**Kick-off: driverless pallet stacker**

Our dealers are asked for night-shift pallet moves in warehouses too small for a large automated system. We need a driverless pallet stacker that carries pallets between floor places and racks. We will build 200 a year. Dealers install and service it with hand tools and catalogue spares. The works cost should stay under €18,000 a truck, with at most €20,000 for tooling.

What it has to do:

- Carry 1,400 kg, centred 600 mm from the pallet's near end, at every height.
- Take 800 x 1,200 and 1,000 x 1,200 mm pallets from the short end. Their openings are 100 mm high, with 600 mm between the outer feet and a 145 mm centre foot. No boards cross the floor.
- Set a pallet on a beam 2,500 mm up, and raise it there within 30 s.
- Turn into the rack from a 2,500 mm aisle with the larger pallet, including 200 mm of clearance.
- Pass doors 2,450 mm high and, empty, gates that allow 900 mm of width.
- Weigh no more than 950 kg, for goods lifts.
- Travel at 1.1 m/s or more on main runs, over indoor concrete with hollows up to 5 mm deep.
- Run on 24 V. Make 50 moves between charges, each with 100 m of travel and a lift to the top beam. Recharge within 2.5 hours.
- Fit the existing docks: 100 A through two contacts, one above the other, 84 mm apart and centred 209 mm above the floor.
- Meet ISO 3691-4, with people detected to PL d, and pass the ISO 22915 tilt tests for stackers.
- With a dead battery, let a fitter lower the load and roll the truck away.

Processes and suppliers are open.

**Design reasoning**

**What the load asks for**

The payload weighs 13.7 kN and acts 600 mm ahead of the fork face, a moment of 8.2 kN m there. It has to be held at 2.5 m, in a truck that turns in a 2.5 m aisle. I carry 740 kg as the truck's specified mass. Adding up the plates gives nearer 840 kg, so I use 840 where weight hurts.

**No counterweight: legs under the forks**

A counterbalanced truck of 950 kg needs its centre of mass 1,400 x 600 / 950 = 884 mm behind its front axle, even with that axle at the fork face. With its mass spread evenly it would be 1.77 m long behind the pallet and need an aisle over 3 m wide. Legs outside a 1,000 mm pallet break the 900 mm width limit. The pallets have no boards across the floor, so the legs can go in with the forks.

Each leg is 120 x 55 mm S355 and ends in one polyurethane roller, 710 mm ahead of the fork face. The rollers take 985/1,095 of the payload, or 630 kg each, against a rating of 900 kg. With the truck's own share that is about 7 kN a roller, and 7,000 x 795 / 60,500 = 92 MPa at the leg's root.

**Forks and legs in one 100 mm opening**

The forks are 570 mm over both with 210 mm between, and their top lies 88 mm up when lowered. Each is a 5 mm sheet channel that straddles its leg, with 20 x 40 mm ribs inside its flanges. Half the payload gives 4.1 kN m at the heel, where the ribs are cut down to 25 mm to let a lead through. The stress in the section there is 114 MPa.

An 80 mm heel block passes this moment on to the carriage's side plate. Its notch over the leg is the tightest spot. I estimate 175 MPa in the corners, which needs a strain-gauge test.

**2.5 m of lift through a 2.45 m door**

A single-stage mast would have to hold the carriage's upper rollers at about 3 m, so it can't pass the door. A third stage adds rails and rollers for height that nobody asked for. Two stages do it: the ram moves the inner mast 1,281 mm, and two chains double that to 2,562 mm at the forks. They stop at 2,500 + 100 + 50 = 2,650 mm, set by a 169 mm stop tube on the ram. Its full 1,450 mm would lift them 338 mm higher, where the truck tips more easily and no beam waits.

Nobody has to look through this mast, so one cylinder stands in the middle instead of one at each side. It lifts twice the payload and carriage plus the inner mast: 2 x 1,530 + 130 = 3,190 kg, or 31.3 kN. A 50 mm bore at 190 bar gives 37.3 kN, or about 35.4 kN after friction. The 45 mm ram, taken alone over the full extended length of 3.04 m, buckles at about 45 kN. The thicker barrel helps, and a guide on the middle tie steadies it. Once the barrel leans on that guide, only 1.54 m is free, and the limit is 45 x (3.04 / 1.54)² = 175 kN, 5.6 times the load.

At 57 mm/s the ram takes 6.7 l/min, and the forks rise at 114 mm/s. Each chain carries 7.5 kN and breaks at 49 kN.

**Turning about the load rollers**

Two fixed driven wheels at the rear would turn the truck about their own axle and drag the loaded rollers sideways. One driven wheel that steers past 90° turns it about the point between the rollers. From there the rear corner is 1,360 mm away and the larger pallet's far corner 700 mm. With 200 mm of clearance the aisle is 2,260 mm.

The traction motor stands upright on its gearbox and turns with the wheel, which keeps the body short. It gives 5 x 28 x 0.9 = 126 N m at the wheel. Rolling resistance of 2 % on 2,240 kg asks for about 50 N m.

Turning the wheel on the spot with 5 kN on it takes roughly 0.7 x 5,000 x 0.07 / 4 = 61 N m. The steering servo gives 230 N m through a planetary gearbox, a pinion and a toothed slewing ring. A cam on the ring meets a stop at 105° each way.

**Keeping the drive wheel on the floor**

Rigid castors would lift the drive wheel in a hollow. Each of the two castors is therefore sprung over 8 mm. Its two springs of 18.9 N/mm are compressed by 38 mm, which gives 1.4 kN. After 8 mm the castor goes solid and props the truck as it leans. More travel would help the grip but let the truck lean further. Three 2 mm shims over each castor come out as the drive wheel wears.

**Plate, bar and welds for 200 trucks**

Castings would spend the tooling money on patterns. Chassis, mast and carriage are plate, cut and welded in jigs, with rolled channel for the rails. That asks for flat parts, open weld seams and bores finished where they guide something. One jig, located in the steering motor's pilot hole, reams the deck's dowel and castor seats after welding. Stubs, posts and sheaves are turned. The cover is bent 2 mm sheet. Only the lamp housing is injection moulded. Drives, hydraulics, battery and sensors are bought, so dealers can get spares.

**Energy, leads and people in the way**

A move takes about 1.0 Ah for the lift (160 A for 23 s), 1.6 Ah for travel (75 A for 78 s) and 0.4 Ah for controls. Fifty moves need 150 Ah, so the battery holds 180 Ah.

Carriage cables run in a groove of each chain sheave, so their length stays the same as the forks rise. The drive's five leads wind 570° round the steering axis between two clamps, and the loop opens and closes as the wheel turns.

The truck travels body first behind a PL d scanner. From 1.29 m/s the laden truck brakes in 0.95 m, after 0.26 m of response, inside a 1.6 m field. Forks first it is held to 0.3 m/s. When docking it creeps at 0.08 m/s, and one rubber edge with 22 mm of travel runs right across the bumper, under the scanner's beam. Two edges beside the scanner would leave 84 mm bare, with its base only 5 mm in from their face. The single edge stands 36 mm further out, clear of that base, and the charging plate is 56 mm deep to follow it.

**Building it and keeping it running**

The welded chassis gets its castors, hydraulics and power panel first, then the drive's gearbox and wheel from below and its motors from the rear. The cylinder follows. The carriage slides into the inner mast from underneath, a screwed tie closes the foot, and the whole drops into the fixed mast. Controls sit on a lid fixed to the bulkhead, so they are wired and tested while the body is open. The cover then hangs on two pegs.

A 6 mm hexagon key beside the mast opens the manual lowering valve. A hatch behind the rear panel leads to the brake's latching release.

**Check against the brief**

- **Payload of 1,400 kg:** met by calculation in lifting force, chains and the static strength of legs and forks, at 92 and 114 MPa where S355 yields at 335 or more. The mast rails share about 12 kN m, which gives 79 MPa. Weld fatigue, the rails' flanges and the mast rollers' rating for 16 kN each have to be worked out before release; the heel notches and the ram's reserve against buckling are to be tested.
- **Tilt tests:** not yet shown to be met, to be tested, and the main risk. Stacking tests tilt the truck by 4 % or more. I estimate that the laden truck stands a side slope of 6.8 % at 2,000 mm of lift, but would stand only 3.8 % at the 2,900 mm of an uncut stroke. A straight line between them gives 3.8 + 3.0 x 338 / 900 = 4.9 % at 2,562 mm, and the true curve lies about 0.2 lower, at 4.7 %. That passes a test at 4 % and fails one at 5 %, so the slope set for this truck has to be confirmed before release. If the truck fails it, the load at height must come down, and the payload is missed.
- **Pallets:** met, 15 mm clear of the outer feet and 12 mm under the opening's top.
- **Beam at 2,500 mm:** met, the fork top reaches 2,650 mm. It stops 150 mm above the beam: 100 mm for the pallet's opening and 50 mm to clear. Whether the sag of mast and forks under load stays within those 50 mm is to be tested.
- **Lift time:** met, 23 s by calculation.
- **Aisle, door and gate:** met, at 2,260, 2,192 and 800 mm.
- **Mass:** 740 to 840 kg expected, to be weighed.
- **Speed:** met body first, 1.29 m/s.
- **Hollows of 5 mm:** met by travel, with 1 mm left when the tread has worn by 2 mm; grip to be tested.
- **50 moves:** met by calculation, 150 of 180 Ah. Aged to 80 %, the battery holds 144 Ah, still enough: rolling takes about 50 / 126 x 75 = 30 A, which cuts the need to some 103 Ah. **Recharge:** 1.8 hours at a full 100 A; the taper is to be tested.
- **Docks and 24 V:** met in voltage, current, height and spacing. The contacts lie about 25 mm in from the face of the rubber edge, so the docks' reach is to be tested.
- **People detected to PL d:** met by the scanner ahead of the body, missed elsewhere. It doesn't watch the flanks, and forks first there are two tip switches and a camera without that rating. Before release each flank needs a PL d scanner, and forks-first travel a PL d sensor that sees past the load; their places have to be worked out, and the model doesn't have these three sensors yet. **ISO 3691-4:** to be assessed with these gaps.
- **Dead battery:** met for lowering the load and freeing the brake; the force to push the truck is to be tested. The model has no means yet of setting the steered wheel straight without supply; one has to be added.
- **Cost:** not costed; quotes have to be set against €18,000 a truck and €20,000 of tooling before release. Welded plate, one mould, a single cylinder and bought drives serve it; the three added PL d sensors count against it.
- **Hand tools and catalogue spares:** not shown throughout. Thrust pads and castor bushes are made to drawing and pressed in, so they need catalogue replacements and a way to change them by hand.

design.py (build123d, millimetres) builds the pieces and their assembly, and ends with product, the parts list, where each made piece names the folder of its shop programs. Its other words: bodies: what moves as one, the first standing still; joins: how the copies of a body hold; joints: a tree, each at 0 in the pose drawn; stops: copies that meet at the end of a range; couples: gears, screws, belts and cables; rolls: how it runs on the floor; springs: their two ends; cables: drawn only; order: each copy with the way it comes from, and how far; show: about six seconds of the product at work; along: threaded on before the wire is fixed; carries: the load of its use; yearly: how many are made in a year; spec: the ratings, loads, sizes and flows of such a product; drives: what moves each axis; tools: tool points with their payload; unit: two parts of one bought reducer or screw. Part 1 of 6:

FILE: design.py
"""Driverless narrow-aisle pallet stacker: 1,400 kg, two-stage mast, one steered drive wheel.

x runs from the fork face to the rear, y across, z up from the floor. The near side is -y.
"""

import math

from build123d import *


# ---- Forks: 570 over both, for EN 13698 pallets
FORK_L, FORK_W, FORK_H, FORK_Y, FORK_TOP = 1150, 180, 60, 195, 88
FORK_T, FORK_R = 5, 10  # sheet and inside bend radius
TIP_L, TIP_W, TIP_H, TIP_R = 120, 95, 43, 8
WINDOW_X, WINDOW_L, WINDOW_W = -725, 195, 70
RIB_T, RIB_H, RIB_X = 20, 40, -900  # stiffeners inside the flanges
RIB_SCOOP = (-70, -20, 15)  # from, to and depth: it lets the tip's lead down to the heel's hole
TIP_SENSOR_Z, TIP_SENSOR_SET = 64, 1  # the switch lies that far behind the nose
CONDUIT, CONDUIT_X = (14, 1), (-890, -100)  # tube and wall; that switch's lead passes through it, and then gets its plug

# ---- Legs and base
LEG_W, LEG_H, LEG_Z, LEG_X, LEG_NOSE_W = 120, 55, 21, -655, 100
LEG_TOP = LEG_Z + LEG_H
ROLLER_X, ROLLER_D, ROLLER_W, ROLLER_CORE_D = -710, 74, 93, 58  # the cheeks stand above the tread, and keep the fork off it
CHEEK_T, CHEEK_NOSE, CHEEK_TAIL, CHEEK_DROP = 10, 45, 170, 4
PIN_D, ROLLER_BEARING_D, ROLLER_BEARING_W = 20, 47, 14  # 6204 bearings
PIN_PLAY, SEAT_GRIP, BUSH_GRIP, SPIGOT_PLAY = 0.02, 0.02, 0.05, 0.2  # fits: g6 pin, N7 bearing seats, pressed bronze, welded spigots
ROLLER_SPACER = (25, 2)  # tube and wall

# ---- Mast
RAIL_D, RAIL_W, RAIL_T = 115, 50, 14
MAST_X, OUTER_Y, INNER_Y = 85, 295, 235  # front of the rails, and their outer faces
MAST_BACK, TRACK_X = MAST_X + RAIL_D, MAST_X + RAIL_D / 2
OUTER_TOP, INNER_Z, INNER_TOP = 1988, 82, 2040
STROKE = 1281  # of the ram; the forks go twice as far, and stop 2650 up
CAP_Z, CAP_T, CAP_FRONT, CAP_BACK = 1996, 25, 150, 258
SLING_T, SLING_HOLE, SLING_AT = 12, 16, (122, 2002)  # lifting eyes on the outer rails
TIE_Z, TIE_H, TIE_FRONT, TIE_BACK = 1535, 45, 216, 275
TIE_TOP = TIE_Z + TIE_H
BAND_T, BAND_R, BAND_Y, BAND_BACK, BAND_Z, BAND_FOOT = 8, 10, 253, 340, 1885, 1792
HEAD_X, HEAD_SHELF_T = 262, 6
HEAD_COVER_T, HEAD_COVER_Y = 2, (58, 293)  # the covers go on from the mast cap, and their corners are cut off toward the band
GUSSET_T, GUSSET_X, GUSSET_TOP = 10, 95, 815
STAY_W, STAY_H, STAY_Y = 40, 105, 270
FOOT_TIE_X, FOOT_TIE_D, FOOT_TIE_H, FOOT_SCREW_Y, FOOT_SCREW_Z = 101, 35, 30, 203, 17  # its waist passes the cylinder's guide as the mast goes in
MAST_ROLLER_Z, CARRIAGE_ROLLER_Z = (160, 485), (165, 475)
UNDER_RUN, OVER_RUN = 5, 184  # the ram ends its stroke that far short of the carriage's own stops
MAST_ROLLER_D = RAIL_D - 2 * RAIL_T - 0.6
STUB_D, STUB_COLLAR_D, STUB_COLLAR, STUB_SEAT, STUB_L = 35, 45, 12, 23, 40
STUB_SPIGOT, STUB_GRIP, STUB_FLANGE, STUB_R = 40, 0.03, (55, 8), 1  # tight in a finished hole: 60 MPa under the rated load's 375 N m
STUB_BEVEL, BORE_EDGE = 6, 1.5  # the spigot's weld bevel, and the chamfer of its hole
CLIP_GROOVE_D, CLIP_GROOVE_W = 33, 1.6  # DIN 471, 35 x 1.5
PAD_D, PAD_T, PAD_SHANK_D, PAD_SHANK, PAD_POCKET = 28, 3.6, 16, 10, 12
PAD_SHIM = (17, 24, 2)  # DIN 988 rings, 0 to 4 thick, chosen on the welded rails for 0.4 of side play

# ---- Cylinder, sheaves and chains
RAM_X, CHAIN_Y, CHAIN_R = 183, 65, 55
BARREL_D, BORE_D, RAM_D, BARREL_TOP, GLAND_L, PISTON_L, PORT_Z = 60, 50, 45, 1800, 60, 209, 235  # the piston is drawn with its stop tube, 169 long
CROSSHEAD_D, CROSSHEAD_W, CROSSHEAD_Z, SHEAVE_Z, CAP_SCREW_Y, RAM_SPIGOT = 70, 80, 1835, 1905, 22, 28
BALL_D, BALL_R, BALL_H, BALL_SEAT_H, BALL_BORES = 44, 32, 13, 9.5, (25, 28)  # DIN 6319 spherical washers for 24, at both ends of the cylinder
RAM_TIP, RAM_GROOVE = 24, (18, 10)  # the tips are free to tilt; a screw lies loose in the upper one's groove
SPIGOT_D, SPIGOT_L = 25, 14  # the tips' sockets, and the lower tip's length
SHEAVE_AXLE_D, SHEAVE_AXLE_GRIP, SHEAVE_AXLE_FLANGE = 46, 0.04, (55, 4)  # r6, pressed through the crosshead up to its flange
SHEAVE_D, SHEAVE_FROM, SHEAVE_TO, SHEAVE_BORE, SHEAVE_LIP, SHEAVE_EDGE = 122, 6, 52, 72, 64, 0.8
KEEPER_Y, KEEPER_SIZE, KEEPER_SCREWS = 69, (60, 50, 25), 26  # 5 over the sheaves' rims, less than chain or cable
CHAIN_TRACK, CABLE_TRACK = (13, 37, 95), (41, 49, 102)  # from, to, diameter
BORE_GROOVE_D, BORE_GROOVE_W = 75, 2.65  # DIN 472, 72 x 2.5
LINK_PITCH, LINK_H, LINK_T, FIXED_LINKS, CARRIAGE_LINKS = 15.875, 15, 2.4, 14, 6  # leaf chain BL534
ANCHOR_RISE, ANCHOR_HEAD, ANCHOR_L, ANCHOR_PIN = 60, 45, 135, 8
LUG_RISE = 85  # of the carriage's anchors: both ends together take up 39 of stretch
GUIDE_T, GUIDE_W, GUIDE_SCREW, GUIDE_PLAY = 8, 84, (245, 22), 4  # a steady against buckling, in which the barrel follows the mast
CORD_Y = CROSSHEAD_W / 2 + (CABLE_TRACK[0] + CABLE_TRACK[1]) / 2
HARNESS_Y, CORD_GLAND_Y = (-140, -175, -210), 102  # the head's three cables, and the carriage's two
GLAND_X, GLAND_D, GLAND_TAP = RAM_X + CHAIN_R, 20, 12  # split glands under the middle tie hold each mast cable, and its plug passes their holes

# ---- Carriage and load flap
CARRIAGE_X, CARRIAGE_T, CARRIAGE_Y, CARRIAGE_TOP = 38, 20, 285, 512
CARRIAGE_BACK = CARRIAGE_X + CARRIAGE_T
SIDE_Y, SIDE_BACK = 175, 185  # outer face and rear edge of the side plates
HEEL_T, HEEL_Y, HEEL_TOP, HEEL_PRONG = 80, 85, 200, (300, 100)  # each block stops the pallet, and takes a fork's 4.1 kN m to a side plate
HEEL_NOTCH, HEEL_NOTCH_R = (130, 260), 10  # milled, over the leg
LEAD_HOLE_AT, LEAD_HOLE_D, LEAD_EXIT_D = (116, 59), 8, 16  # in at the fork's neutral axis, and out sideways at the prong's
LUG_Y, LUG_BACK = 46, 150
HOLDER_W, HOLDER_H, HOLDER_SCREW_Z, TENSION_TRAVEL, TENSION_SCREW_L = 12, 60, 50, 15, 80  # sprung holders keep the carriage's cables taut
TENSION_SPRING_D, TENSION_WIRE, TENSION_SPRING_FREE, TENSION_COILS = 13, 1.2, 72, 12
LEDGE_X, LEDGE_Z, LEDGE_T, LEDGE_Y, ARM_BACK = 18, 316, 6, 365, 185
FLAP_X, FLAP_T, FLAP_Y, FLAP_D, FLAP_Z, FLAP_TOP, FLAP_SILL = 3, 2, 330, 27, 35, 295, 206
FLAP_KNEE, FLAP_LEAN, FLAP_LIP_Y = 262, 20, 312  # its top leans back
FLAP_PIVOT, FLAP_STOP, FLAP_SWING, HANGER_T = (20, 280), 25, 11, 12
PADDLE_X, PADDLE_Y, PADDLE_Z, CRANK_Z, CRANK_ANGLE = -26, 60, 100, 160, 45  # between the forks it meets the pallet's deck, under the load
VANE_H, VANE_END, VANE_WINDOW = 20, 64, (24, 36)  # it covers the switch after 6 of the paddle's 26, and stays over it
FLAP_SWITCH_AT, FLAP_SWITCH_GAP, SWITCH_TAB, SWITCH_TAB_Y = (70, 115), 2, (26, 30), 40
FLAP_SPRING_Z, FLAP_SPRING_D, FLAP_WIRE, FLAP_SPRING_FREE, FLAP_COILS = 215, 14, 1, 58, 8  # 4 to 9 N at the paddle
CAMERA_Z, CAMERA_SIZE, CAMERA_SCREW_Y = 53, (90, 28, 25), 38
CAMERA_PLUG = (10, -37, 22)  # the mouth of its angled M12 socket, from the middle of its back
JUNCTION_Z, JUNCTION_SIZE = 265, (80, 70, 30)

# ---- Body
BODY_X, BODY_Y, BODY_BACK, BODY_Z, BODY_TOP = 245, 400, 540, 25, 1335
CREASE_X, FACET_ANGLE, CREASE_R, CORNER_R = 430, 33, 8, 50
SKIRT_T, COVER_T, SEAM = 4, 2, 2
SEAM_FRONT, SEAM_SHOULDER, SEAM_KNEE, SEAM_CREASE, SEAM_REAR = 1108, (384, 1038), 480, 378, 310  # the skirt's upper edge
SEAM_R = 80
SLOPE_X, SLOPE_ANGLE = 434, 43
SLOT_TOP, SLOT_END = 135, 72  # the low scanner's slot, and where it ends along the facet
PANEL_T, PANEL_X, PANEL_Y, INSERT_Y, INSERT_FOOT_Y, INSERT_Z, INSERT_LIP = 3, 290, 285, 235, 190, 668, 22
PANE_FROM, PANE_W, PANE_H, PANE_DROP, PANE_Z = 12, 70, 59, 60, (1050, 950, 850)
PANE_MID = PANE_FROM + PANE_W / 2
TURN_BOARD, TURN_HOLES, TURN_STANDOFF, STANDOFF_D = (44, 114), 100, 12, 4.2
FLANGE_Z, TAB_T, COVER_SCREW_FRONT, COVER_SCREW_REAR = 1296, 6, (378, 1235), (200, 331)
LID_SCREWS, LID_RIB_Y, LID_RIB_T, LID_RIB_BACK = [(y, 1313) for y in (-262, -60, 60, 262)], 282, 3, 490  # the lid and its controls stay on the bulkhead
EAR_SIZE, PEG_D, PEG_L, PEG_RISE, FOOT_Y, FOOT_SIZE = (34, 54), 8, 24, 26, 145, (40, 30)  # the cover hangs on two pegs and stands on two feet
HATCHES = [(1080, (340, 240)), (740, (260, 100))]  # height and size: to the turn lamps' plugs, and to the brake's hand release
INSERT_SCREWS = [(s * y, z) for y, z in ((195, 1170), (160, 705)) for s in (-1, 1)]
SLEEVE_D, SLEEVE_FLANGE, SLEEVE_HOLE = 11, (16, 1), 12.5  # the screws clamp through sleeves, and the acrylic is free to expand
STOP_AT, AERIAL_AT, KEY_NOTCH = (314, 315), (322, -255), (3.2, 13)
SCREEN_U, SCREEN_SIZE, SCREEN_CUT, SCREEN_SCREWS = 62, (96, 170), (76, 146), (86, 158)
BUTTON_U, BUTTON_Y, ISOLATOR_SCREWS = 70, 171, 60
BUMPER_Z, BUMPER_H, BUMPER_FRONT, BUMPER_BACK, EDGE_T = 28, 40, 512, 581, 40  # its rear part is a rubber edge with 22 of travel, which passes behind the scanner's base
EDGE_RAIL, EDGE_WALL, EDGE_NECK, EDGE_BARB, EDGE_SCREW_Y = (12, 32), 2, 22, (2, 4), (75, 275)
STRAP_AT = (526, -52)
SCANNER_X, SCANNER_W, SCANNER_D, SCANNER_BASE_H, SCANNER_WINDOW, SCANNER_H = 540, 80, 62, 32, (48, 72), 86  # its base lies sunk in the bumper
SEAT_W, SEAT_T, SEAT_BACK, SCANNER_SCREWS = 84, 8, 572, (36, 60)  # the scanner's seat
CHARGE_Z, CHARGE_W, CHARGE_H, CHARGE_T, CHARGE_SCREWS = 209, 160, 168, 56, (136, 116)
CHARGE_POLES, CHARGE_BOX, CHARGE_FOOT = 84, (90, 80, 20), 6

# ---- Frame inside the body
BULKHEAD_T = 6
INSIDE_X, INSIDE_Y = BODY_X + BULKHEAD_T, BODY_Y - SKIRT_T
DECK_Z, DECK_T = 295, 15
DECK_TOP = DECK_Z + DECK_T
UPRIGHT_Y, UPRIGHT_T, UPRIGHT_BACK = 190, 6, 500
SHELF_Z, SHELF_T, SHELF_Y, SHELF_BACK = 798, 8, 345, 466
CABLE_WAY_AT, CABLE_WAY, CABLE_WAY_R, EDGING_T, EDGING_LIP = (368, 758), (170, 48), 15, 1.5, 3.5
CORD_HOLE_Z, DECK_HOLE_SIDE, DECK_HOLE_REAR = 1280, (285, 360), (506, 90)
WALL_HOLE_D, DECK_HOLE_D, HOSE_HOLE_D, GROMMET_LIP = 24, 30, 40, 2.5
FAN_AT, VENT_W, VENT_PITCH, VENT_COUNT = (120, 645), 8, 14, 8  # the fan blows out of the drive bay
INLET_AT, INLET_L = (350, 960), 56  # air comes in at both ends of the battery
MAST_SWITCH_AT, MAST_SWITCH_GAP, MAST_SWITCH_L = (225, 328), 2.5, 70  # the inner rail leaves it at 500 of lift
CHARGE_SOCKET_AT, CHARGE_SOCKET, CHARGE_SOCKET_FLANGE, CHARGE_SOCKET_SCREWS = (350, 365), (40, 70, 60), (60, 100, 4), (44, 86)  # for a charger's lead

# ---- Drive and steering
STEER_X, WHEEL_D, WHEEL_W, WHEEL_PCD = 385, 230, 70, 80
AXLE_Z = WHEEL_D / 2
MODULE, RING_TEETH, PINION_TEETH, BACKLASH = 2, 123, 20, 0.15
PINION_Y = MODULE * (RING_TEETH + PINION_TEETH) / 2
PINION_Z, PINION_W, PINION_BORE, KEY_W, KEYWAY_TO = 260, 30, 16, 5, 10.3  # DIN 6885 keyway
RING_Z, RING_H, RACE_D, RING_BORE, RING_PCD, DECK_PCD = 262, 26, 196, 150, 219, 173
RACE_DOWEL = 10  # two dowels reach that far into the race, and with the motor's pilot fix the gears' centres
RACE_SLOT = 10  # the front one stands in a radial slot that long, square to the line of those centres
GEARCASE_Z, GEARCASE_D, NECK_D, MOTOR_Z, MOTOR_PCD = 234, 236, 148, 322, 136
LAYSHAFT_Y, SPUR_RATIO, BEVEL_RATIO = 62, 3.5, 8
MOTOR_D, MOTOR_TOP, ENCODER_PLUG_Z, BRAKE_Z, MOTOR_SHAFT = 120, 520, 532, 545, 19
STEER_FLANGE, STEER_SCREWS, STEER_PILOT = 76, 60, 50
ZERO_SWITCH_Y, ZERO_GAP = -RING_PCD / 2, 1.5
STEER_RANGE, STEER_STOP_D, STEER_STOP_L = 105, 16, 27
CAM_R, CAM_W, CAM_T = 99, 21, 5  # its edge lies under the zero switch, and its ends meet the stop
GUARD_T, GUARD_W, GUARD_Y, GUARD_Z = 3, 56, (128, 171), 243

# ---- Service loop to the steered drive
# Five leads, tied into an upright band, wind clockwise round the steering axis from a clamp on the brake to one on the bulkhead.
LOOP_R, LOOP_WRAP, LOOP_RISE, LOOP_Z = 78, 570, 135, 547  # 790 long: its radius is 66 at one lock and 96 at the other
LOOP_LEADS = [(9, 0, 74), (9, 10, 90), (9, 20, 106), (5, 34, 130), (5, 40, 150)]  # diameter, height in the band, angle where it starts: U, V, W, encoder, brake
CLAMP_T, CLAMP_W, CLAMP_ENDS, CLAMP_SCREWS, CLAMP_SQUEEZE = 10, 15, (-17, 47), (-10, 28), 0.4
LOOP_BRACKET_T, LOOP_BRACKET_W, LOOP_STAY_T = 4, 24, 12

# ---- Sprung castors
CASTOR_X, CASTOR_Y, CARRIER_T, CARRIER_SIZE, GUIDE_PITCH = 365, 305, 12, (194, 50), 150
BUMP = 8  # each stands on its stops with 1.4 kN of preload, level with the drive wheel, and goes solid to prop the truck as it leans
SHIM_T, SHIM_COUNT = 2, 3  # one comes out for each 2 that the drive wheel's tread wears
POST_D, POST_FOOT_D, POST_SPIGOT, POST_WASHER = 17.85, 25, (15, 11), (10.5, 28, 4)
BUSH_BORE, BUSH_SEAT, BUSH_FLANGE, BUSH_NOSE = 18, 25, (42, 4), (26, 46)
SPRING_D, SPRING_WIRE, SPRING_FREE, SPRING_COILS, POST_THREAD = 40, 5.5, 171, 12, (10, 21)

# ---- Hydraulics and electrics
PACK_X, PACK_Z, TANK_H, MANIFOLD_H, PACK_D, PACK_SCREWS = 382, 348, 238, 38, 135, 82
PACK_PORT_Z = PACK_Z + TANK_H + MANIFOLD_H / 2
LOWERING_Y, HOLDING_Y, SENSOR_Y, SENSOR_L = -91, -41, -100, 40  # on the manifold
HAND_VALVE_X, HAND_VALVE_SIZE, HAND_VALVE_Y = -32, (40, 36, 32), -156  # it bypasses both solenoid valves; a hexagon key turns its stem from beside the mast
ADAPTER_L, ELBOW_RISE, ELBOW_R, ELBOW_L = 23, 45, 13, 55  # from the port's face, and along the hose
HOSE_X, HOSE_Y = 205, ELBOW_RISE - UPRIGHT_Y - UPRIGHT_T
BATTERY_X, BATTERY_SIZE, BATTERY_SCREWS = 356, (200, 600, 300), (140, 640)
PLATE_T = 8
POWER_AT, POWER_SIZE, POWER_SCREWS = (378, 540), (230, 380), (206, 356)
CONTROL_Z, CONTROL_SIZE, CONTROL_SCREWS = 1190, (620, 150), (596, 126)
# place on its panel, then width, height and depth
TRACTION_DRIVE, STEER_DRIVE = ((33, 72), (150, 180, 60)), ((-80, 72), (56, 160, 80))
MAIN_CONTACTOR, CHARGE_CONTACTOR, MAIN_FUSE = ((82, -105), (60, 110, 70)), ((-82, -105), (60, 110, 70)), ((10, -105), (76, 110, 35))
STEER_FUSE = ((-40, -105), (18, 90, 30))
COMPUTER, SAFETY_UNIT, CONVERTER = ((-190, 0), (180, 136, 55)), ((-30, 0), (100, 120, 70)), ((75, 0), (70, 120, 35))
RELAY_AT, RELAY_BOARD, RELAY_HOLES = (205, 0), (120, 80), (110, 70)

# ---- Head and height encoder
HOOD_T, HOOD_Y, HOOD_TOP, HOOD_BACK, HOOD_DROP, HOOD_FOOT = 4, 55, 2192, 378, 45, 372
LIDAR_X, LIDAR_W, LIDAR_NECK, LIDAR_D, LIDAR_H = 320, 100, 2088, 80, 64
LIDAR_SCREWS = [(x, y) for x in (286, 318) for y in (-35, 35)]
LIDAR_HOLE_X = 302
CASE_SCREW = (30, -LIDAR_W / 2, 16)  # on the lidar's near side
HOUSING_BACK, HOUSING_Y, HOUSING_H, HOUSING_R, HOUSING_T, HOUSING_DRAFT = 456, 100, 50, 60, 3, 1
HOUSING_SCREW_Y, HOUSING_EAR, NECK_HOLE = 109, (118, 20), 22.5
HOUSING_MID = OUTER_TOP - HOUSING_H / 2
BEACON_X, BEACON_SIZE, BEACON_H, BEACON_CAP, LAMP_X, LAMP_D, LAMP_H = 414, (72, 130), 98, 14, 408, 66, 60
REEL_X, REEL_Z, REEL_SIZE, REEL_SCREW_X, REEL_SCREW_Z = 156, 170, (85, 50, 60), 170, (165, 190)
REEL_DRUM, REEL_HUB, REEL_DRUM_AT = (84, 33), (14, 14), (-14, -30)  # the spring drum on its front: diameters and lengths, and its axis from the case's middle
BRACKET_T, BRACKET_X, BRACKET_Z, BRACKET_LIP = 6, (132, 200), (54, 202), 42
BRACKET_SCREWS = [(x, z) for x in (147, 185) for z in (84, 113)]
REEL_Y = -(OUTER_Y + GUSSET_T + BRACKET_T + REEL_SIZE[1] / 2)
WIRE_X = 135

PITCH = {3: 0.5, 4: 0.7, 5: 0.8, 6: 1, 8: 1.25, 10: 1.5, 12: 1.75, 16: 2, 20: 2.5}  # ISO 261 coarse
CLEAR = {3: 3.4, 4: 4.5, 5: 5.5, 6: 6.6, 8: 9, 10: 11, 12: 13.5, 16: 17.5}  # ISO 273 medium
SINK = 2.24  # ISO 10642 head, in diameters
BUTTON_HOLE = 22.3  # IEC 60947-5-1
CLINCH_HOLE = 8.7  # self-clinching nut M6

# ---- Terminals on the electrical units: studs and plugs
TRACTION_STUDS = [*((u, 55) for u in (-56, -28, 0, 28, 56)), (28, -55), (56, -55)]  # U, V, W, pump -, pump +, battery -, battery +
TRACTION_PLUGS = [(u, v) for v in (-46, -68) for u in (-63, -42, -21, 0)]  # CAN and enable, encoder, brake, encoder out; key, coil supply, contactor, valve
STEER_PLUGS = [(0, 54), (-12, 27), (0, 0), (-12, -27), (0, -54), (12, 27), (12, -27)]  # motor, encoder, zero switch, CAN and enable, supply, encoder out, key
CONTACTOR_STUDS, CONTACTOR_PLUGS = [(-15, 27), (15, 27)], [(-12, -25), (12, -25)]  # coil, mirror contact
FUSE_STUDS, STEER_FUSE_STUDS = [(0, 31), (0, -31), (-25, -31), (25, -31)], [(0, 22), (0, -22)]  # in, 250 A, 125 A, 15 A
COMPUTER_PLUGS = [(u, v) for v in (38, -38) for u in range(-77, 78, 22)]
SAFETY_PLUGS = [(u, v) for v in (36, 12, -12, -36) for u in (-36, -12, 12, 36)]
CONVERTER_PLUGS = [(u, v) for v in (30, 0, -30) for u in (-22, 0, 22)]
RELAY_PLUGS = [*((u, 29) for u in (-36, -18, 0, 36)), *((u, -29) for u in (-34, -6, 36, 17)), (18, 29)]  # holding valve, pump starter, coil supply, charging contactor; stop channels, commands, supply, brake; brake output
TURN_PLUG = (0, -36)
BATTERY_SOCKETS, SOCKET_Z, SOCKET_H = (100, 125, 153, 181, 209, 237), 255, 16  # CAN, control minus, plus, minus, charging plate's and socket's minus
TERMINAL_H, FOOT_T, SWITCH_L = 8, 3, 50

# ---- Heavy swivel castor, 100 polyurethane
CASTOR_D = 100  # wheel diameter
CASTOR_W = 70  # tread width
CASTOR_H = 140  # total height, floor to plate top
CASTOR_PL = 110  # plate, along the truck
CASTOR_PW = 140  # plate, across it
CASTOR_PT = 8  # plate thickness
CASTOR_HX = 80  # bolt holes apart, along the truck
CASTOR_HY = 105  # bolt holes apart, across it
CASTOR_HOLE = 11  # bolt hole
CASTOR_OFF = 28  # axle behind the swivel axis
CASTOR_HUB = 76  # hub length, between the fork's legs
CASTOR_AXLE = 12  # axle bolt
CASTOR_T = 6  # fork sheet thickness
CASTOR_RACE = 96  # diameter of the swivel bearing
CASTOR_RH = 18  # height of the swivel bearing

# ---- Spring-applied brake, 8 N m
BRAKE_OD = 103  # coil body's diameter
BRAKE_L = 49.8  # length from the mounting face
BRAKE_PCD = 90  # circle of the three mounting screws
BRAKE_HOLE = 5.3  # hole for a mounting screw
BRAKE_SLEEVE = 9  # diameter of the spacer sleeves round the screws
BRAKE_FLANGE = 7  # thickness of the steel flange on z = 0; 0 if the disc rubs on the machine's own face
BRAKE_DISC = 7  # friction disc's thickness
BRAKE_PLATE = 6  # armature plate's thickness
BRAKE_GAP = 0.2  # air gap when braked
BRAKE_BORE = MOTOR_SHAFT  # hub's bore, H7
BRAKE_KEY = 6  # keyway's width
BRAKE_KH = 2.8  # keyway's depth in the hub
BRAKE_HUB = 30  # hub's outer diameter
BRAKE_HL = 20  # hub's length
BRAKE_WIRE = 1.6  # lead's outer diameter
BRAKE_LEAD_Z = 29  # where the leads come out, from the mounting face
BRAKE_TAIL = 8  # length of the leads up to their sheath
BRAKE_YOKE = (14, 3)  # width and thickness of the hand release's yoke
BRAKE_LEVER = 160  # top of its knob, from the mounting face

# ---- Axial fan, 120 x 38
FAN_S = 120  # side of the square frame
FAN_T = 38  # depth of the frame
FAN_P = 105  # pitch of the four screw holes
FAN_HOLE = 4.3  # screw hole
FAN_FL = 5  # thickness of each of the two flanges
FAN_BORE = 115.6  # air duct's inner diameter
FAN_HUB = 54  # rotor hub's diameter
FAN_BLADES = 5  # blades
FAN_ARMS = 4  # struts that hold the motor
FAN_ARM = 4.5  # depth of the struts
FAN_WIRE = 1.6  # lead's outer diameter

# ---- P-clip for a 7 mm cable
PCLIP_D = 7  # diameter of the cable that it holds
PCLIP_W = 12  # width of the steel band
PCLIP_T = 0.8  # thickness of the band
PCLIP_LINER = 1.5  # thickness of the rubber under the band
PCLIP_BEND = 1.5  # inner radius of the upper leg's bend
PCLIP_HOLE = 5.3  # screw hole
PCLIP_HX = 12  # from the cable's axis to the screw
PCLIP_END = 18  # from the cable's axis to the legs' end
PCLIP_RUN = 4.36  # straight rubber on the lower leg
PCLIP_ARC = 278  # how far the rubber goes round the loop
PCLIP_WIDE = 14.4  # width over the rubber

# ---- Slotted spring pin, ISO 8752
ROLL_D = 4  # nominal diameter: that of the drilled hole
ROLL_L = 30  # length
ROLL_WALL = 0.8  # wall thickness
ROLL_CHAMFER = 0.75  # length of the tapered ends
ROLL_SLOT = 0.48  # slot width, fitted

# ---- Emergency stop button, 22 mm
STOP_D = 22  # threaded body in the hole
STOP_COLLAR = 29.5  # collar diameter
STOP_COLLAR_H = 11  # collar height
STOP_HEAD = 40  # mushroom head diameter
STOP_HEAD_H = 19  # head height
STOP_RISE = 39  # head's top above the panel, without a key
STOP_TRAVEL = 5  # travel to the latch
STOP_KEY_D = 0  # lock barrel in the head, 0 for twist release
STOP_PANEL = 2  # panel thickness that it is drawn for
STOP_MAX_PANEL = 5  # thickest panel
STOP_NUT = 29  # fixing ring diameter
STOP_NUT_H = 6  # fixing ring height
STOP_DEEP = 47  # depth behind the panel's front, without solder tabs
STOP_BLOCK_W = 10  # width of one contact block
STOP_BLOCK_L = 38  # length of the contact blocks
STOP_BLOCKS = 2  # contact blocks side by side
STOP_SCREW = 5.5  # head of a terminal screw, turned from behind (0: solder tabs)
STOP_TERM_W = 0  # solder tab's width (0: screw terminals)
STOP_TERM_T = 0  # solder tab's thickness
STOP_TERM_L = 0  # solder tab's length

# ---- Key switch, 22 mm
KEYSWITCH_BEZEL = 30  # bezel diameter
KEYSWITCH_RIM = 9  # bezel height above the panel
KEYSWITCH_FACE = 19  # diameter of the turning part in the bezel
KEYSWITCH_TALL = 42  # highest point above the panel
KEYSWITCH_DRAWN = 45
KEYSWITCH_PANEL = 2  # panel thickness that the nut is drawn for
KEYSWITCH_BLOCKS = 1  # contact blocks, side by side
KEYSWITCH_DEPTH = 45  # depth behind the panel's front, without wires

# ---- Shaft circlip, DIN 471
SHAFT_CLIP_T = 1.5  # ring thickness
SHAFT_CLIP_LUG = 5.6  # height of the lugs, across the ring
SHAFT_CLIP_B = 3.9  # ring's width opposite the gap
SHAFT_CLIP_HOLE = 2.5  # plier holes
SHAFT_CLIP_WIDE = 5.0  # width of a lug, along the ring
SHAFT_CLIP_GROOVE = 33  # groove diameter
SHAFT_CLIP_GAP = 5.0  # gap between the lugs, fitted

# ---- Bore circlip, DIN 472
BORE_CLIP_T = 2.5  # ring thickness
BORE_CLIP_LUG = 7.8  # height of the lugs, across the ring
BORE_CLIP_B = 6.4  # ring's width opposite the gap
BORE_CLIP_HOLE = 3  # plier holes
BORE_CLIP_GROOVE = 75  # groove diameter
BORE_CLIP_GAP = 9.6  # gap between the lugs, fitted

# ---- Shoulder screw, ISO 7379
PIVOT_D = 8  # shoulder diameter, h8
PIVOT_L = 10  # shoulder length, +0.25 / 0
PIVOT_M = 6  # thread, major diameter
PIVOT_PITCH = 1  # thread pitch
PIVOT_B = 11  # thread length below the shoulder, neck included
PIVOT_NECK = 4.58  # neck diameter between thread and shoulder
PIVOT_NECKW = 2.6  # neck length, without thread
PIVOT_RELIEF = 2  # grinding relief under the head, where the shoulder doesn't guide
PIVOT_HEAD = 13  # head diameter
PIVOT_K = 5.5  # head height
PIVOT_HEX = 4  # hexagon socket, across flats
PIVOT_SOCKET = 3.3  # socket depth

# ---- Board spacer, M3
SPACER_M = 3  # both threads, major diameter
SPACER_PITCH = 0.5  # thread pitch
SPACER_L = 10  # length of the hexagon, the height that it gives
SPACER_STUD = 6  # stud length
SPACER_AF = 5.5  # width across flats
SPACER_DEPTH = 6  # female thread depth

# ---- Ring terminal, 6 mm2, M5
EYE_HOLE = 5.3  # hole in the palm
EYE_B = 9.5  # palm width
EYE_T = 1.7  # palm thickness
EYE_L = 23  # length overall
EYE_TUBE = 5.5  # tube diameter
EYE_INNER = 3.8  # tube bore
EYE_BARREL = 8  # tube length for the crimp

# ---- Worked out from the sizes
SIDES = (-1, 1)
UP, DOWN, BACK, FRONT, FAR, NEAR = (0, 0, 1), (0, 0, -1), (1, 0, 0), (-1, 0, 0), (0, 1, 0), (0, -1, 0)
FACET, SLOPE = math.radians(FACET_ANGLE), math.radians(SLOPE_ANGLE)
CREASE_LEG = CREASE_R * math.tan(FACET / 2)
CORNER_LEG = CORNER_R * math.tan(math.pi / 4 - FACET / 2)
FACET_END = (BODY_BACK - CREASE_X) / math.cos(FACET) - CORNER_LEG
REAR_Y = BODY_Y - (BODY_BACK - CREASE_X) * math.tan(FACET) - CORNER_LEG
SEAM_FALL = 1 / math.tan(2 * math.atan2(CREASE_X - CREASE_LEG - SEAM_SHOULDER[0], SEAM_KNEE - SEAM_CREASE))  # the seam's slope over the crease
LID_Z = BODY_TOP - COVER_T
SIDE_WALL = Plane((0, -BODY_Y, 0), BACK, NEAR)
FACET_WALLS = {s: Plane((CREASE_X, s * BODY_Y, 0), (math.cos(FACET), -s * math.sin(FACET), 0), (math.sin(FACET), s * math.cos(FACET), 0)) for s in SIDES}
REAR_WALL = Plane((BODY_BACK, 0, 0), FAR, BACK)
LID_SLOPE = Plane((SLOPE_X, 0, LID_Z), (math.cos(SLOPE), 0, -math.sin(SLOPE)), (math.sin(SLOPE), 0, math.cos(SLOPE)))  # the lid's underside
INSERT_U = (BODY_BACK - SLOPE_X - COVER_T * math.sin(SLOPE)) / math.cos(SLOPE)  # where the lid's upper face would meet the rear wall
POWER_PLANE = Plane((POWER_AT[0], UPRIGHT_Y + UPRIGHT_T, POWER_AT[1]), FRONT, FAR)
CONTROL_PLANE = Plane((INSIDE_X, 0, CONTROL_Z), FAR, BACK)
CARRIER_Z = CASTOR_H + SHIM_COUNT * SHIM_T
CARRIER_TOP = CARRIER_Z + CARRIER_T
SPRING_TOP = DECK_Z - BUSH_FLANGE[1]
POST_STEP = SPRING_TOP - BUSH_NOSE[1] - BUMP - CARRIER_TOP
POST_L = DECK_TOP - CARRIER_TOP
SIDE_Z, SIDE_TOP = INNER_Z + FOOT_TIE_H + UNDER_RUN, CAP_Z - STROKE - OVER_RUN  # foot tie and cap only keep the carriage in the mast
PISTON_TOP = BARREL_TOP - GLAND_L - STROKE
TONGUE_Z, CAMERA_SCREW_X = CAMERA_Z + CAMERA_SIZE[1] / 2, CARRIAGE_X + CARRIAGE_T / 2
CONDUIT_Y, CONDUIT_Z = FORK_Y - FORK_W / 2 + FORK_T + FORK_R, FORK_TOP - FORK_H + RIB_H + CONDUIT[0] / 2
MAST_CABLE_Y = (-CORD_GLAND_Y, CORD_GLAND_Y, *HARNESS_Y)
CLIP_X = RAM_X - CHAIN_R - PCLIP_D / 2 - PCLIP_LINER - PCLIP_T
HOLDER_X, HOLDER_Y, TENSION_SPRING_L = CLIP_X - HOLDER_W / 2, CORD_Y + PCLIP_HX, TENSION_SCREW_L - CARRIAGE_T - TENSION_TRAVEL
RING_TOP = RING_Z + RING_H
ZERO_SWITCH_Z = RING_TOP + CAM_T + ZERO_GAP
CAM_ANGLE = 360 - 2 * (STEER_RANGE + math.degrees(math.asin(STEER_STOP_D / RING_PCD)))
STEER_STOP = (STEER_X - RING_PCD / 2 * math.sin(math.radians(CAM_ANGLE / 2)), RING_PCD / 2 * math.cos(math.radians(CAM_ANGLE / 2)))
ANCHOR_TOP = TIE_TOP + ANCHOR_RISE
DRAFT = math.radians(HOUSING_DRAFT)
LAMP_SEATS = {s: Plane((x, 0, s * (HOUSING_H / 2 - x * math.tan(DRAFT))), (math.cos(DRAFT), 0, -s * math.sin(DRAFT)), (math.sin(DRAFT), 0, s * math.cos(DRAFT))) for s, x in ((1, BEACON_X - BAND_BACK), (-1, LAMP_X - BAND_BACK))}
CHEEK_Y = (LEG_NOSE_W + CHEEK_T) / 2
PIN_L, ROLLER_SPACER_L, SEAT_END = LEG_NOSE_W + 2 * CHEEK_T, ROLLER_W - 2 * ROLLER_BEARING_W, STUB_COLLAR + STUB_SEAT
SPRING_L, FLAP_SPRING_L = SPRING_TOP - CARRIER_TOP, CARRIAGE_X - FLAP_X - FLAP_T
WALL_HOLES = [*((y, CORD_HOLE_Z) for y in MAST_CABLE_Y), (REEL_Y, REEL_Z), (HAND_VALVE_Y - UPRIGHT_Y - UPRIGHT_T, PACK_PORT_Z)]
DECK_HOLES = [(DECK_HOLE_SIDE[0], -DECK_HOLE_SIDE[1]), *((DECK_HOLE_REAR[0], s * DECK_HOLE_REAR[1]) for s in SIDES)]
KEEPER_HOLES = [(RAM_X, s * KEEPER_Y + k * KEEPER_SCREWS / 2) for s in SIDES for k in SIDES]
LOOP_START = (180 + LOOP_WRAP) % 360  # so that the loop ends toward the bulkhead
EDGE_END = math.floor(BODY_Y - (BUMPER_BACK + EDGE_RAIL[0] - CREASE_X) * math.tan(FACET))


def grid(size, centre=(0, 0)):
    return [(centre[0] + a * size[0] / 2, centre[1] + b * size[1] / 2) for a in SIDES for b in SIDES]


def circle(d, count, first=0.0):
    return [(d / 2 * math.cos(a), d / 2 * math.sin(a)) for a in (math.radians(first + 360 * k / count) for k in range(count))]


RING_SCREWS = circle(RING_PCD, 8, -67.5)  # the first three hold the cam too


def both_sides(half):
    """An outline from its half at v > 0."""
    return [*half, *((c[0], -c[1], *c[2:]) for c in reversed(half))]


def facet_y(x):
    return BODY_Y - (x - CREASE_X) * math.tan(FACET)


def on_facet(side, along, z, depth=0.0):
    wall = FACET_WALLS[side]
    return wall.origin + wall.x_dir * along + Vector(0, 0, z) - wall.z_dir * depth


def unit_holes(unit):
    """Where an electrical unit's two feet are screwed to its panel."""
    at, (w, h, _) = unit
    return grid((w - 14, h - 12), at) if w > 60 else [(at[0], at[1] + s * (h - 12) / 2) for s in SIDES]


def place(origin, z=UP, x=None):
    """A place with that z; unless x is given, its x lies as near to the rear as it can."""
    z = Vector(z).normalized()
    return Plane(origin, x or (FAR if abs(z.X) > 0.99 else Vector(BACK) - z * z.X), z).location


# ---- Features
def outline(plane, corners):
    """A sketch through corners (u, v), rounded where a radius follows."""
    with BuildSketch(plane) as shape:
        Polygon(*(c[:2] for c in corners), align=None)
        for c in corners:
            if len(c) > 2:
                fillet(shape.vertices().sort_by_distance((*c[:2], 0))[0], c[2])
    return shape.sketch


def plate(plane, corners, thickness, mode=Mode.ADD):
    extrude(outline(plane, corners), thickness, dir=plane.z_dir, mode=mode)


def window(plane, centre, size, radius, depth, grow=0.0, mode=Mode.SUBTRACT):
    (u0, v0), _, _, (u1, v1) = grid([side + 2 * grow for side in size], centre)
    plate(plane, [(u, v, radius + grow) for u, v in ((u0, v0), (u1, v0), (u1, v1), (u0, v1))], depth, mode)


def block(x0, x1, y0, y1, z0, z1, mode=Mode.ADD):
    with Locations(((x0 + x1) / 2, (y0 + y1) / 2, (z0 + z1) / 2)):
        Box(abs(x1 - x0), abs(y1 - y0), abs(z1 - z0), mode=mode)


def rod(d, start, way, length, mode=Mode.ADD):
    with Locations(place(start, way)):
        Cylinder(d / 2, length, align=(Align.CENTER, Align.CENTER, Align.MIN), mode=mode)


def hole(d, start, way, depth):
    rod(d, start, way, depth, Mode.SUBTRACT)


def holes(d, centres, depth, plane=Plane.XY):
    for u, v in centres:
        hole(d, plane.from_local_coords((u, v, 0)), plane.z_dir, depth)


def blind(d, start, way, depth):
    """A drilled hole that ends in the drill's point."""
    hole(d, start, way, depth)
    with Locations(place(Vector(start) + Vector(way) * depth, way)):
        Cone(d / 2, 0, 0.3 * d, align=(Align.CENTER, Align.CENTER, Align.MIN), mode=Mode.SUBTRACT)


def tapped(d, start, way, depth):
    """A blind thread, drilled three pitches deeper."""
    hole(d, start, way, depth)
    blind(round(d - PITCH[d] + 0.01, 1), start, way, depth + 3 * PITCH[d])


def bored(d, start, way, depth):
    """A bored hole, chamfered at its mouth."""
    with Locations(place(start, -Vector(way))):
        CounterSinkHole(d / 2, d / 2 + BORE_EDGE, depth, counter_sink_angle=90)


def turned(profile, mode=Mode.ADD):
    """Revolves corners (diameter, z) about z."""
    revolve(outline(Plane.XZ, [(c[0] / 2, *c[1:]) for c in profile]), Axis.Z, mode=mode)


def bend(centre, axis, outward, radius, thickness, span, angle):
    """A sheet's bend of that inside radius: it starts toward outward, and spans from and to along its axis."""
    plane = Plane(centre, outward, Vector(outward).cross(Vector(axis)))
    section = outline(plane, [(radius, span[0]), (radius + thickness, span[0]), (radius + thickness, span[1]), (radius, span[1])])
    revolve(section, Axis(centre, axis), angle)


def ramp(centre, outward, radius, turns, edge, end):
    """What is cut from an upright bend between the height edge(turn) and end, with a section at each turn from outward."""
    sections = []
    for turn in turns:
        out = Vector(outward).rotate(Axis.Z, turn)
        sections.append(outline(Plane(centre, out, out.cross(Vector(UP))), [(0.3 * radius, edge(turn)), (1.2 * radius, edge(turn)), (1.2 * radius, end), (0.3 * radius, end)]))
    return loft(sections, mode=Mode.PRIVATE)


def hexagon(across, z0, z1, mode=Mode.ADD):
    plate(Plane.XY.offset(z0), circle(across / math.cos(math.pi / 6), 6), z1 - z0, mode)


def teeth(count, z):
    """An involute spur gear's outline, 20 degrees, with a tooth on +x."""
    pitch = MODULE * count / 2
    base, root, tip = pitch * math.cos(math.radians(20)), pitch - 1.25 * MODULE, pitch + MODULE
    involute = lambda r: math.tan(a := math.acos(min(base / r, 1))) - a
    half = lambda r: (math.pi * MODULE / 2 - BACKLASH) / (2 * pitch) + involute(pitch) - involute(r)
    start = max(base, root)
    with BuildSketch(Plane.XY.offset(z)) as gear:
        with BuildLine():
            for k in range(count):
                at = lambda r, side, k=k: (r * math.cos(a := 2 * math.pi * k / count + side * half(r)), r * math.sin(a))
                for side in SIDES:
                    ThreePointArc(at(start, side), at((start + tip) / 2, side), at(tip, side))
                    if start > root:
                        Line(at(root, side), at(start, side))
                RadiusArc(at(tip, -1), at(tip, 1), -tip)
                RadiusArc(at(root, 1), at(root, -1, k + 1), -root)
        make_face()
    return gear.sketch


# ---- Chassis and fixed mast: one weldment
def make_base_beam():
    with BuildPart() as beam:
        block(0, BODY_X - MAST_X, -OUTER_Y, OUTER_Y, 0, LEG_H)
        blind(SPIGOT_D, (RAM_X - MAST_X, 0, LEG_H), DOWN, SPIGOT_L + 2)  # the cylinder's foot
        with Locations(place((RAM_X - MAST_X, 0, 0), DOWN)):  # its long screw bends with the tilt
            CounterSinkHole(CLEAR[8] / 2, SINK * 4, counter_sink_angle=90)
    return beam.part


def make_leg():
    step = ROLLER_X + CHEEK_TAIL - LEG_X + 5
    with BuildPart() as leg:
        plate(Plane.XY, both_sides([(0, LEG_NOSE_W / 2), (step, LEG_NOSE_W / 2), (step + 30, LEG_W / 2), (MAST_X - LEG_X, LEG_W / 2)]), LEG_H)
    return leg.part


def make_roller_cheek():
    under, top = LEG_Z - ROLLER_D / 2, LEG_TOP - ROLLER_D / 2
    low = under - CHEEK_DROP
    with BuildPart() as cheek:
        plate(Plane.XZ.offset(-CHEEK_T / 2), [(-CHEEK_NOSE, 0, 10), (-CHEEK_NOSE + 25, low, 10), (40, low), (70, under), (CHEEK_TAIL, under), (CHEEK_TAIL, top), (-CHEEK_NOSE, top, 10)], CHEEK_T)
        hole(PIN_D, (0, -CHEEK_T / 2, 0), FAR, CHEEK_T)
        hole(ROLL_D, (0, 0, top), DOWN, top - low)  # for the spring pin and its punch
    return cheek.part


def rail(length):
    """Rolled mast channel: its back on y = 0, open toward +y."""
    d, t = RAIL_D / 2, RAIL_T
    plate(Plane.XY, [(-d, 0), (d, 0), (d, RAIL_W), (d - t, RAIL_W), (d - t, t), (t - d, t), (t - d, RAIL_W), (-d, RAIL_W)], length)


def make_outer_rail():
    with BuildPart() as outer:
        rail(OUTER_TOP - LEG_TOP)
    return outer.part


def make_lifting_eye():
    with BuildPart() as eye:
        plate(Plane.XZ, [(MAST_X, OUTER_TOP), (CAP_FRONT - 5, OUTER_TOP), (CAP_FRONT - 5, INNER_TOP, 6), (MAST_X, INNER_TOP, 6)], SLING_T)
        holes(SLING_HOLE, [SLING_AT], SLING_T, Plane.XZ)
    return eye.part


def make_mast_gusset():
    with BuildPart() as gusset:
        plate(Plane.XZ, [(GUSSET_X, BODY_Z), (BODY_X, BODY_Z), (BODY_X, GUSSET_TOP, 10), (GUSSET_X, GUSSET_TOP, 10)], GUSSET_T)
        holes(8, BRACKET_SCREWS, GUSSET_T, Plane.XZ)
    return gusset.part


def make_mast_stay():
    with BuildPart() as stay:
        block(0, BODY_X - MAST_BACK, -STAY_W / 2, STAY_W / 2, 0, STAY_H)
    return stay.part


def make_middle_tie():
    foot = OUTER_Y - RAIL_W
    with BuildPart() as tie:
        plate(Plane.XY, both_sides([(TIE_FRONT, foot - 16), (MAST_BACK, foot), (MAST_BACK, OUTER_Y), (TIE_BACK, OUTER_Y, 6)]), TIE_H)
        holes(CLEAR[16], [(RAM_X + CHAIN_R, s * CHAIN_Y) for s in SIDES], TIE_H)
        for d, depth in ((GLAND_D - 1.5, TIE_H), (GLAND_D, GLAND_TAP)):  # cable ways, tapped M20 x 1.5
            holes(d, [(GLAND_X, y) for y in MAST_CABLE_Y], depth)
        for s in SIDES:
            tapped(8, (GUIDE_SCREW[0], s * GUIDE_SCREW[1], TIE_H), DOWN, 16)
    return tie.part

def make_head_band():
    turn_x, turn_y = BAND_BACK - BAND_T - BAND_R, BAND_Y - BAND_T - BAND_R
    cheek = [(MAST_BACK, BAND_FOOT), (262, BAND_FOOT), (292, 1845, 40), (turn_x - 4, BAND_Z - 4), (turn_x, BAND_Z), (turn_x, OUTER_TOP), (MAST_BACK, OUTER_TOP)]
    with BuildPart() as band:
        plate(Plane.XZ.offset(BAND_Y - BAND_T), cheek, BAND_T)
        bend((turn_x, -turn_y, 0), UP, NEAR, BAND_R, BAND_T, (BAND_Z, OUTER_TOP), 90)
        block(BAND_BACK - BAND_T, BAND_BACK, -turn_y, 0, BAND_Z, OUTER_TOP)
        mirror(about=Plane.XZ)
        holes(5, [(s * HOUSING_SCREW_Y, HOUSING_MID) for s in SIDES], BAND_T, Plane.YZ.offset(BAND_BACK - BAND_T))
        hole(DECK_HOLE_D, (BAND_BACK, 0, HOUSING_MID), FRONT, BAND_T)  # the lamps' cable
    return band.part


def make_head_shelf():
    with BuildPart() as shelf:
        plate(Plane.XY, both_sides([(HEAD_X, BAND_Y - BAND_T), (BAND_BACK - BAND_T, BAND_Y - BAND_T, BAND_R + 1)]), HEAD_SHELF_T)
        holes(CLEAR[5], LIDAR_SCREWS, HEAD_SHELF_T)
        holes(24, [(LIDAR_HOLE_X, 0)], HEAD_SHELF_T)
    return shelf.part


def head_cover(side):
    t, (inner, outer), top = HEAD_COVER_T, HEAD_COVER_Y, CAP_Z + CAP_T
    slant, turn = math.atan2(outer - BAND_Y, BAND_BACK - HEAD_X), BAND_Y - 2 * t
    edge = lambda x: (x, side * (outer - (x - HEAD_X) * math.tan(slant) - 2 * t / math.cos(slant)))
    corners = [(HEAD_X + 2 * t, side * inner), edge(HEAD_X + 2 * t), edge(BAND_BACK - 2 * t), (BAND_BACK - 2 * t, side * inner)]
    with BuildPart() as cover:
        plate(Plane.XY.offset(top - t), corners, t)
        front, corner, rear = [(HEAD_X + 2 * t, side * y) for y in (inner, turn)], corners[1:3], [(BAND_BACK - 2 * t, side * y) for y in (turn, inner)]
        for line, foot in ((front, OUTER_TOP), (corner, CAP_Z), (rear, OUTER_TOP)):  # flanges, relieved at their ends
            start, end = line[::-side]
            centre, along, last = Vector(*start, top - 2 * t), (Vector(end) - Vector(start)).normalized(), math.dist(start, end) - t
            bend(centre, along, UP, t, t, (t, last), 90)
            plate(Plane(centre, along, along.cross(Vector(UP))).offset(t), [(t, 0), (last, 0), (last, foot - centre.Z), (t, foot - centre.Z)], t)
    return cover.part


def make_near_head_cover():
    return head_cover(-1)


def make_far_head_cover():
    return head_cover(1)


def make_bulkhead():
    rows = [(k - (VENT_COUNT - 1) / 2) * VENT_PITCH for k in range(VENT_COUNT)]
    y, z = COVER_SCREW_FRONT
    with BuildPart() as wall:
        block(0, BULKHEAD_T, -INSIDE_Y, INSIDE_Y, BODY_Z, LID_Z)
        holes(6, grid(CONTROL_SCREWS, (0, CONTROL_Z)), BULKHEAD_T, Plane.YZ)
        holes(CLEAR[6], [*LID_SCREWS, *((s * y, z) for s in SIDES)], BULKHEAD_T, Plane.YZ)
        holes(PEG_D, [(s * y, z + PEG_RISE) for s in SIDES], BULKHEAD_T, Plane.YZ)
        holes(WALL_HOLE_D, WALL_HOLES, BULKHEAD_T, Plane.YZ)
        holes(HOSE_HOLE_D, [(HOSE_Y, PACK_PORT_Z)], BULKHEAD_T, Plane.YZ)
        holes(12, [MAST_SWITCH_AT], BULKHEAD_T, Plane.YZ)
        holes(4, [*grid((FAN_P, FAN_P), FAN_AT), *grid(CHARGE_SOCKET_SCREWS, CHARGE_SOCKET_AT)], BULKHEAD_T, Plane.YZ)
        window(Plane.YZ, CHARGE_SOCKET_AT, CHARGE_SOCKET[:2], 4, BULKHEAD_T, 0.5)
        with BuildSketch(Plane.YZ):  # air slots, too narrow for a finger
            for row in rows:
                with Locations((FAN_AT[0], FAN_AT[1] + row)):
                    SlotOverall(round(2 * math.sqrt(FAN_BORE**2 / 4 - row**2)), VENT_W)
                with Locations(*((s * INLET_AT[0], INLET_AT[1] + row) for s in SIDES)):
                    SlotOverall(INLET_L, VENT_W)
        extrude(amount=BULKHEAD_T, mode=Mode.SUBTRACT)
    return wall.part


def make_deck():
    back = BODY_BACK - SKIRT_T
    crease_x = CREASE_X - SKIRT_T * math.tan(FACET / 2)
    corner_y = INSIDE_Y - (back - crease_x) * math.tan(FACET)
    with BuildPart() as deck:
        plate(Plane.XY, both_sides([(INSIDE_X, INSIDE_Y), (crease_x, INSIDE_Y, CREASE_R), (back, corner_y, CORNER_R - SKIRT_T + 2)]), DECK_T)
        holes(RING_BORE + 2, [(STEER_X, 0)], DECK_T)
        holes(CLEAR[8], [(STEER_X + u, v) for u, v in circle(DECK_PCD, 8, 22.5)], DECK_T)
        holes(PEG_D, [(STEER_X + u, v) for u, v in circle(DECK_PCD, 2)], DECK_T)
        holes(STEER_PILOT + SPIGOT_PLAY, [(STEER_X, PINION_Y)], DECK_T)
        holes(6, grid((STEER_SCREWS, STEER_SCREWS), (STEER_X, PINION_Y)), DECK_T)
        holes(12, [(STEER_X, ZERO_SWITCH_Y)], DECK_T)
        holes(STEER_STOP_D + SPIGOT_PLAY, [STEER_STOP], DECK_T)
        holes(BUSH_SEAT, grid((GUIDE_PITCH, 2 * CASTOR_Y), (CASTOR_X, 0)), DECK_T)
        holes(DECK_HOLE_D, DECK_HOLES, DECK_T)
    return deck.part


def upright():
    plate(Plane.XZ, [(INSIDE_X, DECK_TOP), (UPRIGHT_BACK, DECK_TOP), (UPRIGHT_BACK, SHELF_Z - 34), (SHELF_BACK, SHELF_Z), (INSIDE_X, SHELF_Z)], UPRIGHT_T)
    window(Plane.XZ, CABLE_WAY_AT, CABLE_WAY, CABLE_WAY_R, UPRIGHT_T, EDGING_T)


def make_pack_upright():
    with BuildPart() as part:
        upright()
        holes(CLEAR[10], [(PACK_X + s * PACK_SCREWS / 2, PACK_PORT_Z) for s in SIDES], UPRIGHT_T, Plane.XZ)
        holes(32, [(PACK_X, PACK_PORT_Z)], UPRIGHT_T, Plane.XZ)
    return part.part


def make_panel_upright():
    with BuildPart() as part:
        upright()
        holes(CLEAR[6], grid(POWER_SCREWS, POWER_AT), UPRIGHT_T, Plane.XZ)
    return part.part


def make_battery_shelf():
    with BuildPart() as shelf:
        plate(Plane.XY, both_sides([(INSIDE_X, SHELF_Y), (SHELF_BACK, SHELF_Y, 15)]), SHELF_T)
        holes(8, grid(BATTERY_SCREWS, (BATTERY_X, 0)), SHELF_T)
    return shelf.part


def make_cover_tab():
    with BuildPart() as tab:
        plate(Plane.YZ, [(-20, 0), (20, 0), (20, 35, 6), (-20, 35, 6)], TAB_T)
        holes(6, [(0, COVER_SCREW_REAR[1] - DECK_TOP)], TAB_T, Plane.YZ)
    return tab.part


def side_wall(edge, gap):
    """The near side below (skirt) or above (cover) the seam, which the cover clears by gap."""
    x, end = SEAM_SHOULDER[0] + gap, CREASE_X - CREASE_LEG
    with BuildSketch(SIDE_WALL) as side:
        with BuildLine():
            FilletPolyline((BODY_X, SEAM_FRONT + gap), (x, SEAM_SHOULDER[1] + 0.6 * gap), (x, SEAM_KNEE), radius=35 + gap)
            TangentArc((x, SEAM_KNEE), (end, SEAM_CREASE + 1.5 * gap), tangent=(0, -1))
            Polyline((end, SEAM_CREASE + 1.5 * gap), (end, edge), (BODY_X, edge), (BODY_X, SEAM_FRONT + gap))
        make_face()
    return side.sketch


def crease_seam(turn, gap):
    """The seam's height that far round the crease."""
    return SEAM_CREASE + 1.5 * gap - SEAM_FALL * CREASE_R * math.radians(turn)


def facet_wall(rest, gap):
    """The near facet between the seam and the corners in rest."""
    start, end = (CREASE_LEG, crease_seam(FACET_ANGLE, gap)), (FACET_END, SEAM_REAR + gap)
    with BuildSketch(FACET_WALLS[-1]) as facet:
        with BuildLine():
            FilletPolyline(start, (CREASE_LEG + (start[1] - end[1]) / SEAM_FALL, end[1]), end, radius=SEAM_R - gap)
            Polyline(end, *rest, start)
        make_face()
    return facet.sketch


def crease(thickness, edge, gap):
    """The bend between the side and the facet, from the seam to edge."""
    centre, beyond = (CREASE_X - CREASE_LEG, CREASE_R - BODY_Y, 0), SEAM_CREASE + math.copysign(20, SEAM_CREASE - edge)
    with BuildPart(mode=Mode.PRIVATE) as part:
        bend(centre, UP, NEAR, CREASE_R - thickness, thickness, (edge, (SEAM_CREASE + beyond) / 2), FACET_ANGLE)
        add(ramp(centre, NEAR, CREASE_R, [k * FACET_ANGLE / 4 for k in range(-1, 6)], lambda turn: crease_seam(turn, gap), beyond), mode=Mode.SUBTRACT)
    return part.part


def corner(thickness, span):
    bend((BODY_BACK - CORNER_R, -REAR_Y, 0), UP, FACET_WALLS[-1].z_dir, CORNER_R - thickness, thickness, span, 90 - FACET_ANGLE)


def make_skirt():
    sill = BUMPER_Z + BUMPER_H
    with BuildPart() as skirt:
        extrude(side_wall(BODY_Z, 0), SKIRT_T, dir=FAR)
        slot = [(FACET_END, SLOT_TOP), (SLOT_END + 18, SLOT_TOP), (SLOT_END, SLOT_TOP - 25), (SLOT_END, sill), (FACET_END, sill), (FACET_END, BODY_Z), (CREASE_LEG, BODY_Z)]
        extrude(facet_wall(slot, 0), SKIRT_T, dir=-FACET_WALLS[-1].z_dir)
        add(crease(SKIRT_T, BODY_Z, 0))
        corner(SKIRT_T, (SLOT_TOP, SEAM_REAR))
        block(BODY_BACK - SKIRT_T, BODY_BACK, -REAR_Y, 0, SLOT_TOP, SEAM_REAR)
        mirror(about=Plane.XZ)
        holes(4, grid(CHARGE_SCREWS, (0, CHARGE_Z)), SKIRT_T, REAR_WALL.offset(-SKIRT_T))
        window(REAR_WALL, (0, CHARGE_Z), (CHARGE_BOX[0] + 10, CHARGE_BOX[1] + 10), 10, -SKIRT_T)  # the charging leads
    return skirt.part


def make_bumper_bar():
    """The far half of the bumper; turned over, it is the near half."""
    flat = lambda along, depth: tuple(on_facet(1, along, 0, depth))[:2]
    end = FACET_END + 0.5
    with BuildPart() as bar:
        plate(Plane.XY.offset(-BUMPER_H / 2), [(BUMPER_FRONT, SEAT_W / 2), (BUMPER_FRONT, 270, 20), flat(55, 28), flat(55, SKIRT_T), flat(end, SKIRT_T), flat(end, 0), (BUMPER_BACK, facet_y(BUMPER_BACK)), (BUMPER_BACK, SEAT_W / 2)], BUMPER_H)
        for y in EDGE_SCREW_Y:
            tapped(5, (BUMPER_BACK, y, 0), FRONT, 13)
        tapped(5, (STRAP_AT[0], -STRAP_AT[1], -BUMPER_H / 2), UP, 11)  # for the earthing strap, on the near half's top
    return bar.part


def make_scanner_seat():
    with BuildPart() as seat:
        block(BUMPER_FRONT, SEAT_BACK, -SEAT_W / 2, SEAT_W / 2, 0, SEAT_T)
        with Locations(*(place((*at, 0), DOWN) for at in grid(SCANNER_SCREWS, (SCANNER_X, 0)))):
            CounterSinkHole(CLEAR[5] / 2, SINK * 2.5, counter_sink_angle=90)
    return seat.part


# ---- Running gear
def make_roller_pin():
    with BuildPart() as pin:
        Cylinder((PIN_D - PIN_PLAY) / 2, PIN_L)
        chamfer(pin.edges().filter_by(GeomType.CIRCLE), 1)
        hole(ROLL_D, (0, -PIN_D / 2, CHEEK_Y), FAR, PIN_D)
    return pin.part


def make_roller_spacer():
    with BuildPart() as tube:
        rod(ROLLER_SPACER[0], (0, 0, 0), UP, ROLLER_SPACER_L)
        hole(ROLLER_SPACER[0] - 2 * ROLLER_SPACER[1], (0, 0, 0), UP, ROLLER_SPACER_L)
    return tube.part


def make_castor_carrier():
    end, tip = (side / 2 for side in CARRIER_SIZE)
    with BuildPart() as carrier:
        plate(Plane.XY, both_sides([(-end, tip, 12), (-CASTOR_PL / 2, CASTOR_PW / 2, 20), (CASTOR_PL / 2, CASTOR_PW / 2, 20), (end, tip, 12)]), CARRIER_T)
        holes(10, grid((CASTOR_HX, CASTOR_HY)), CARRIER_T)
        holes(POST_SPIGOT[0], [(s * GUIDE_PITCH / 2, 0) for s in SIDES], CARRIER_T)
    return carrier.part
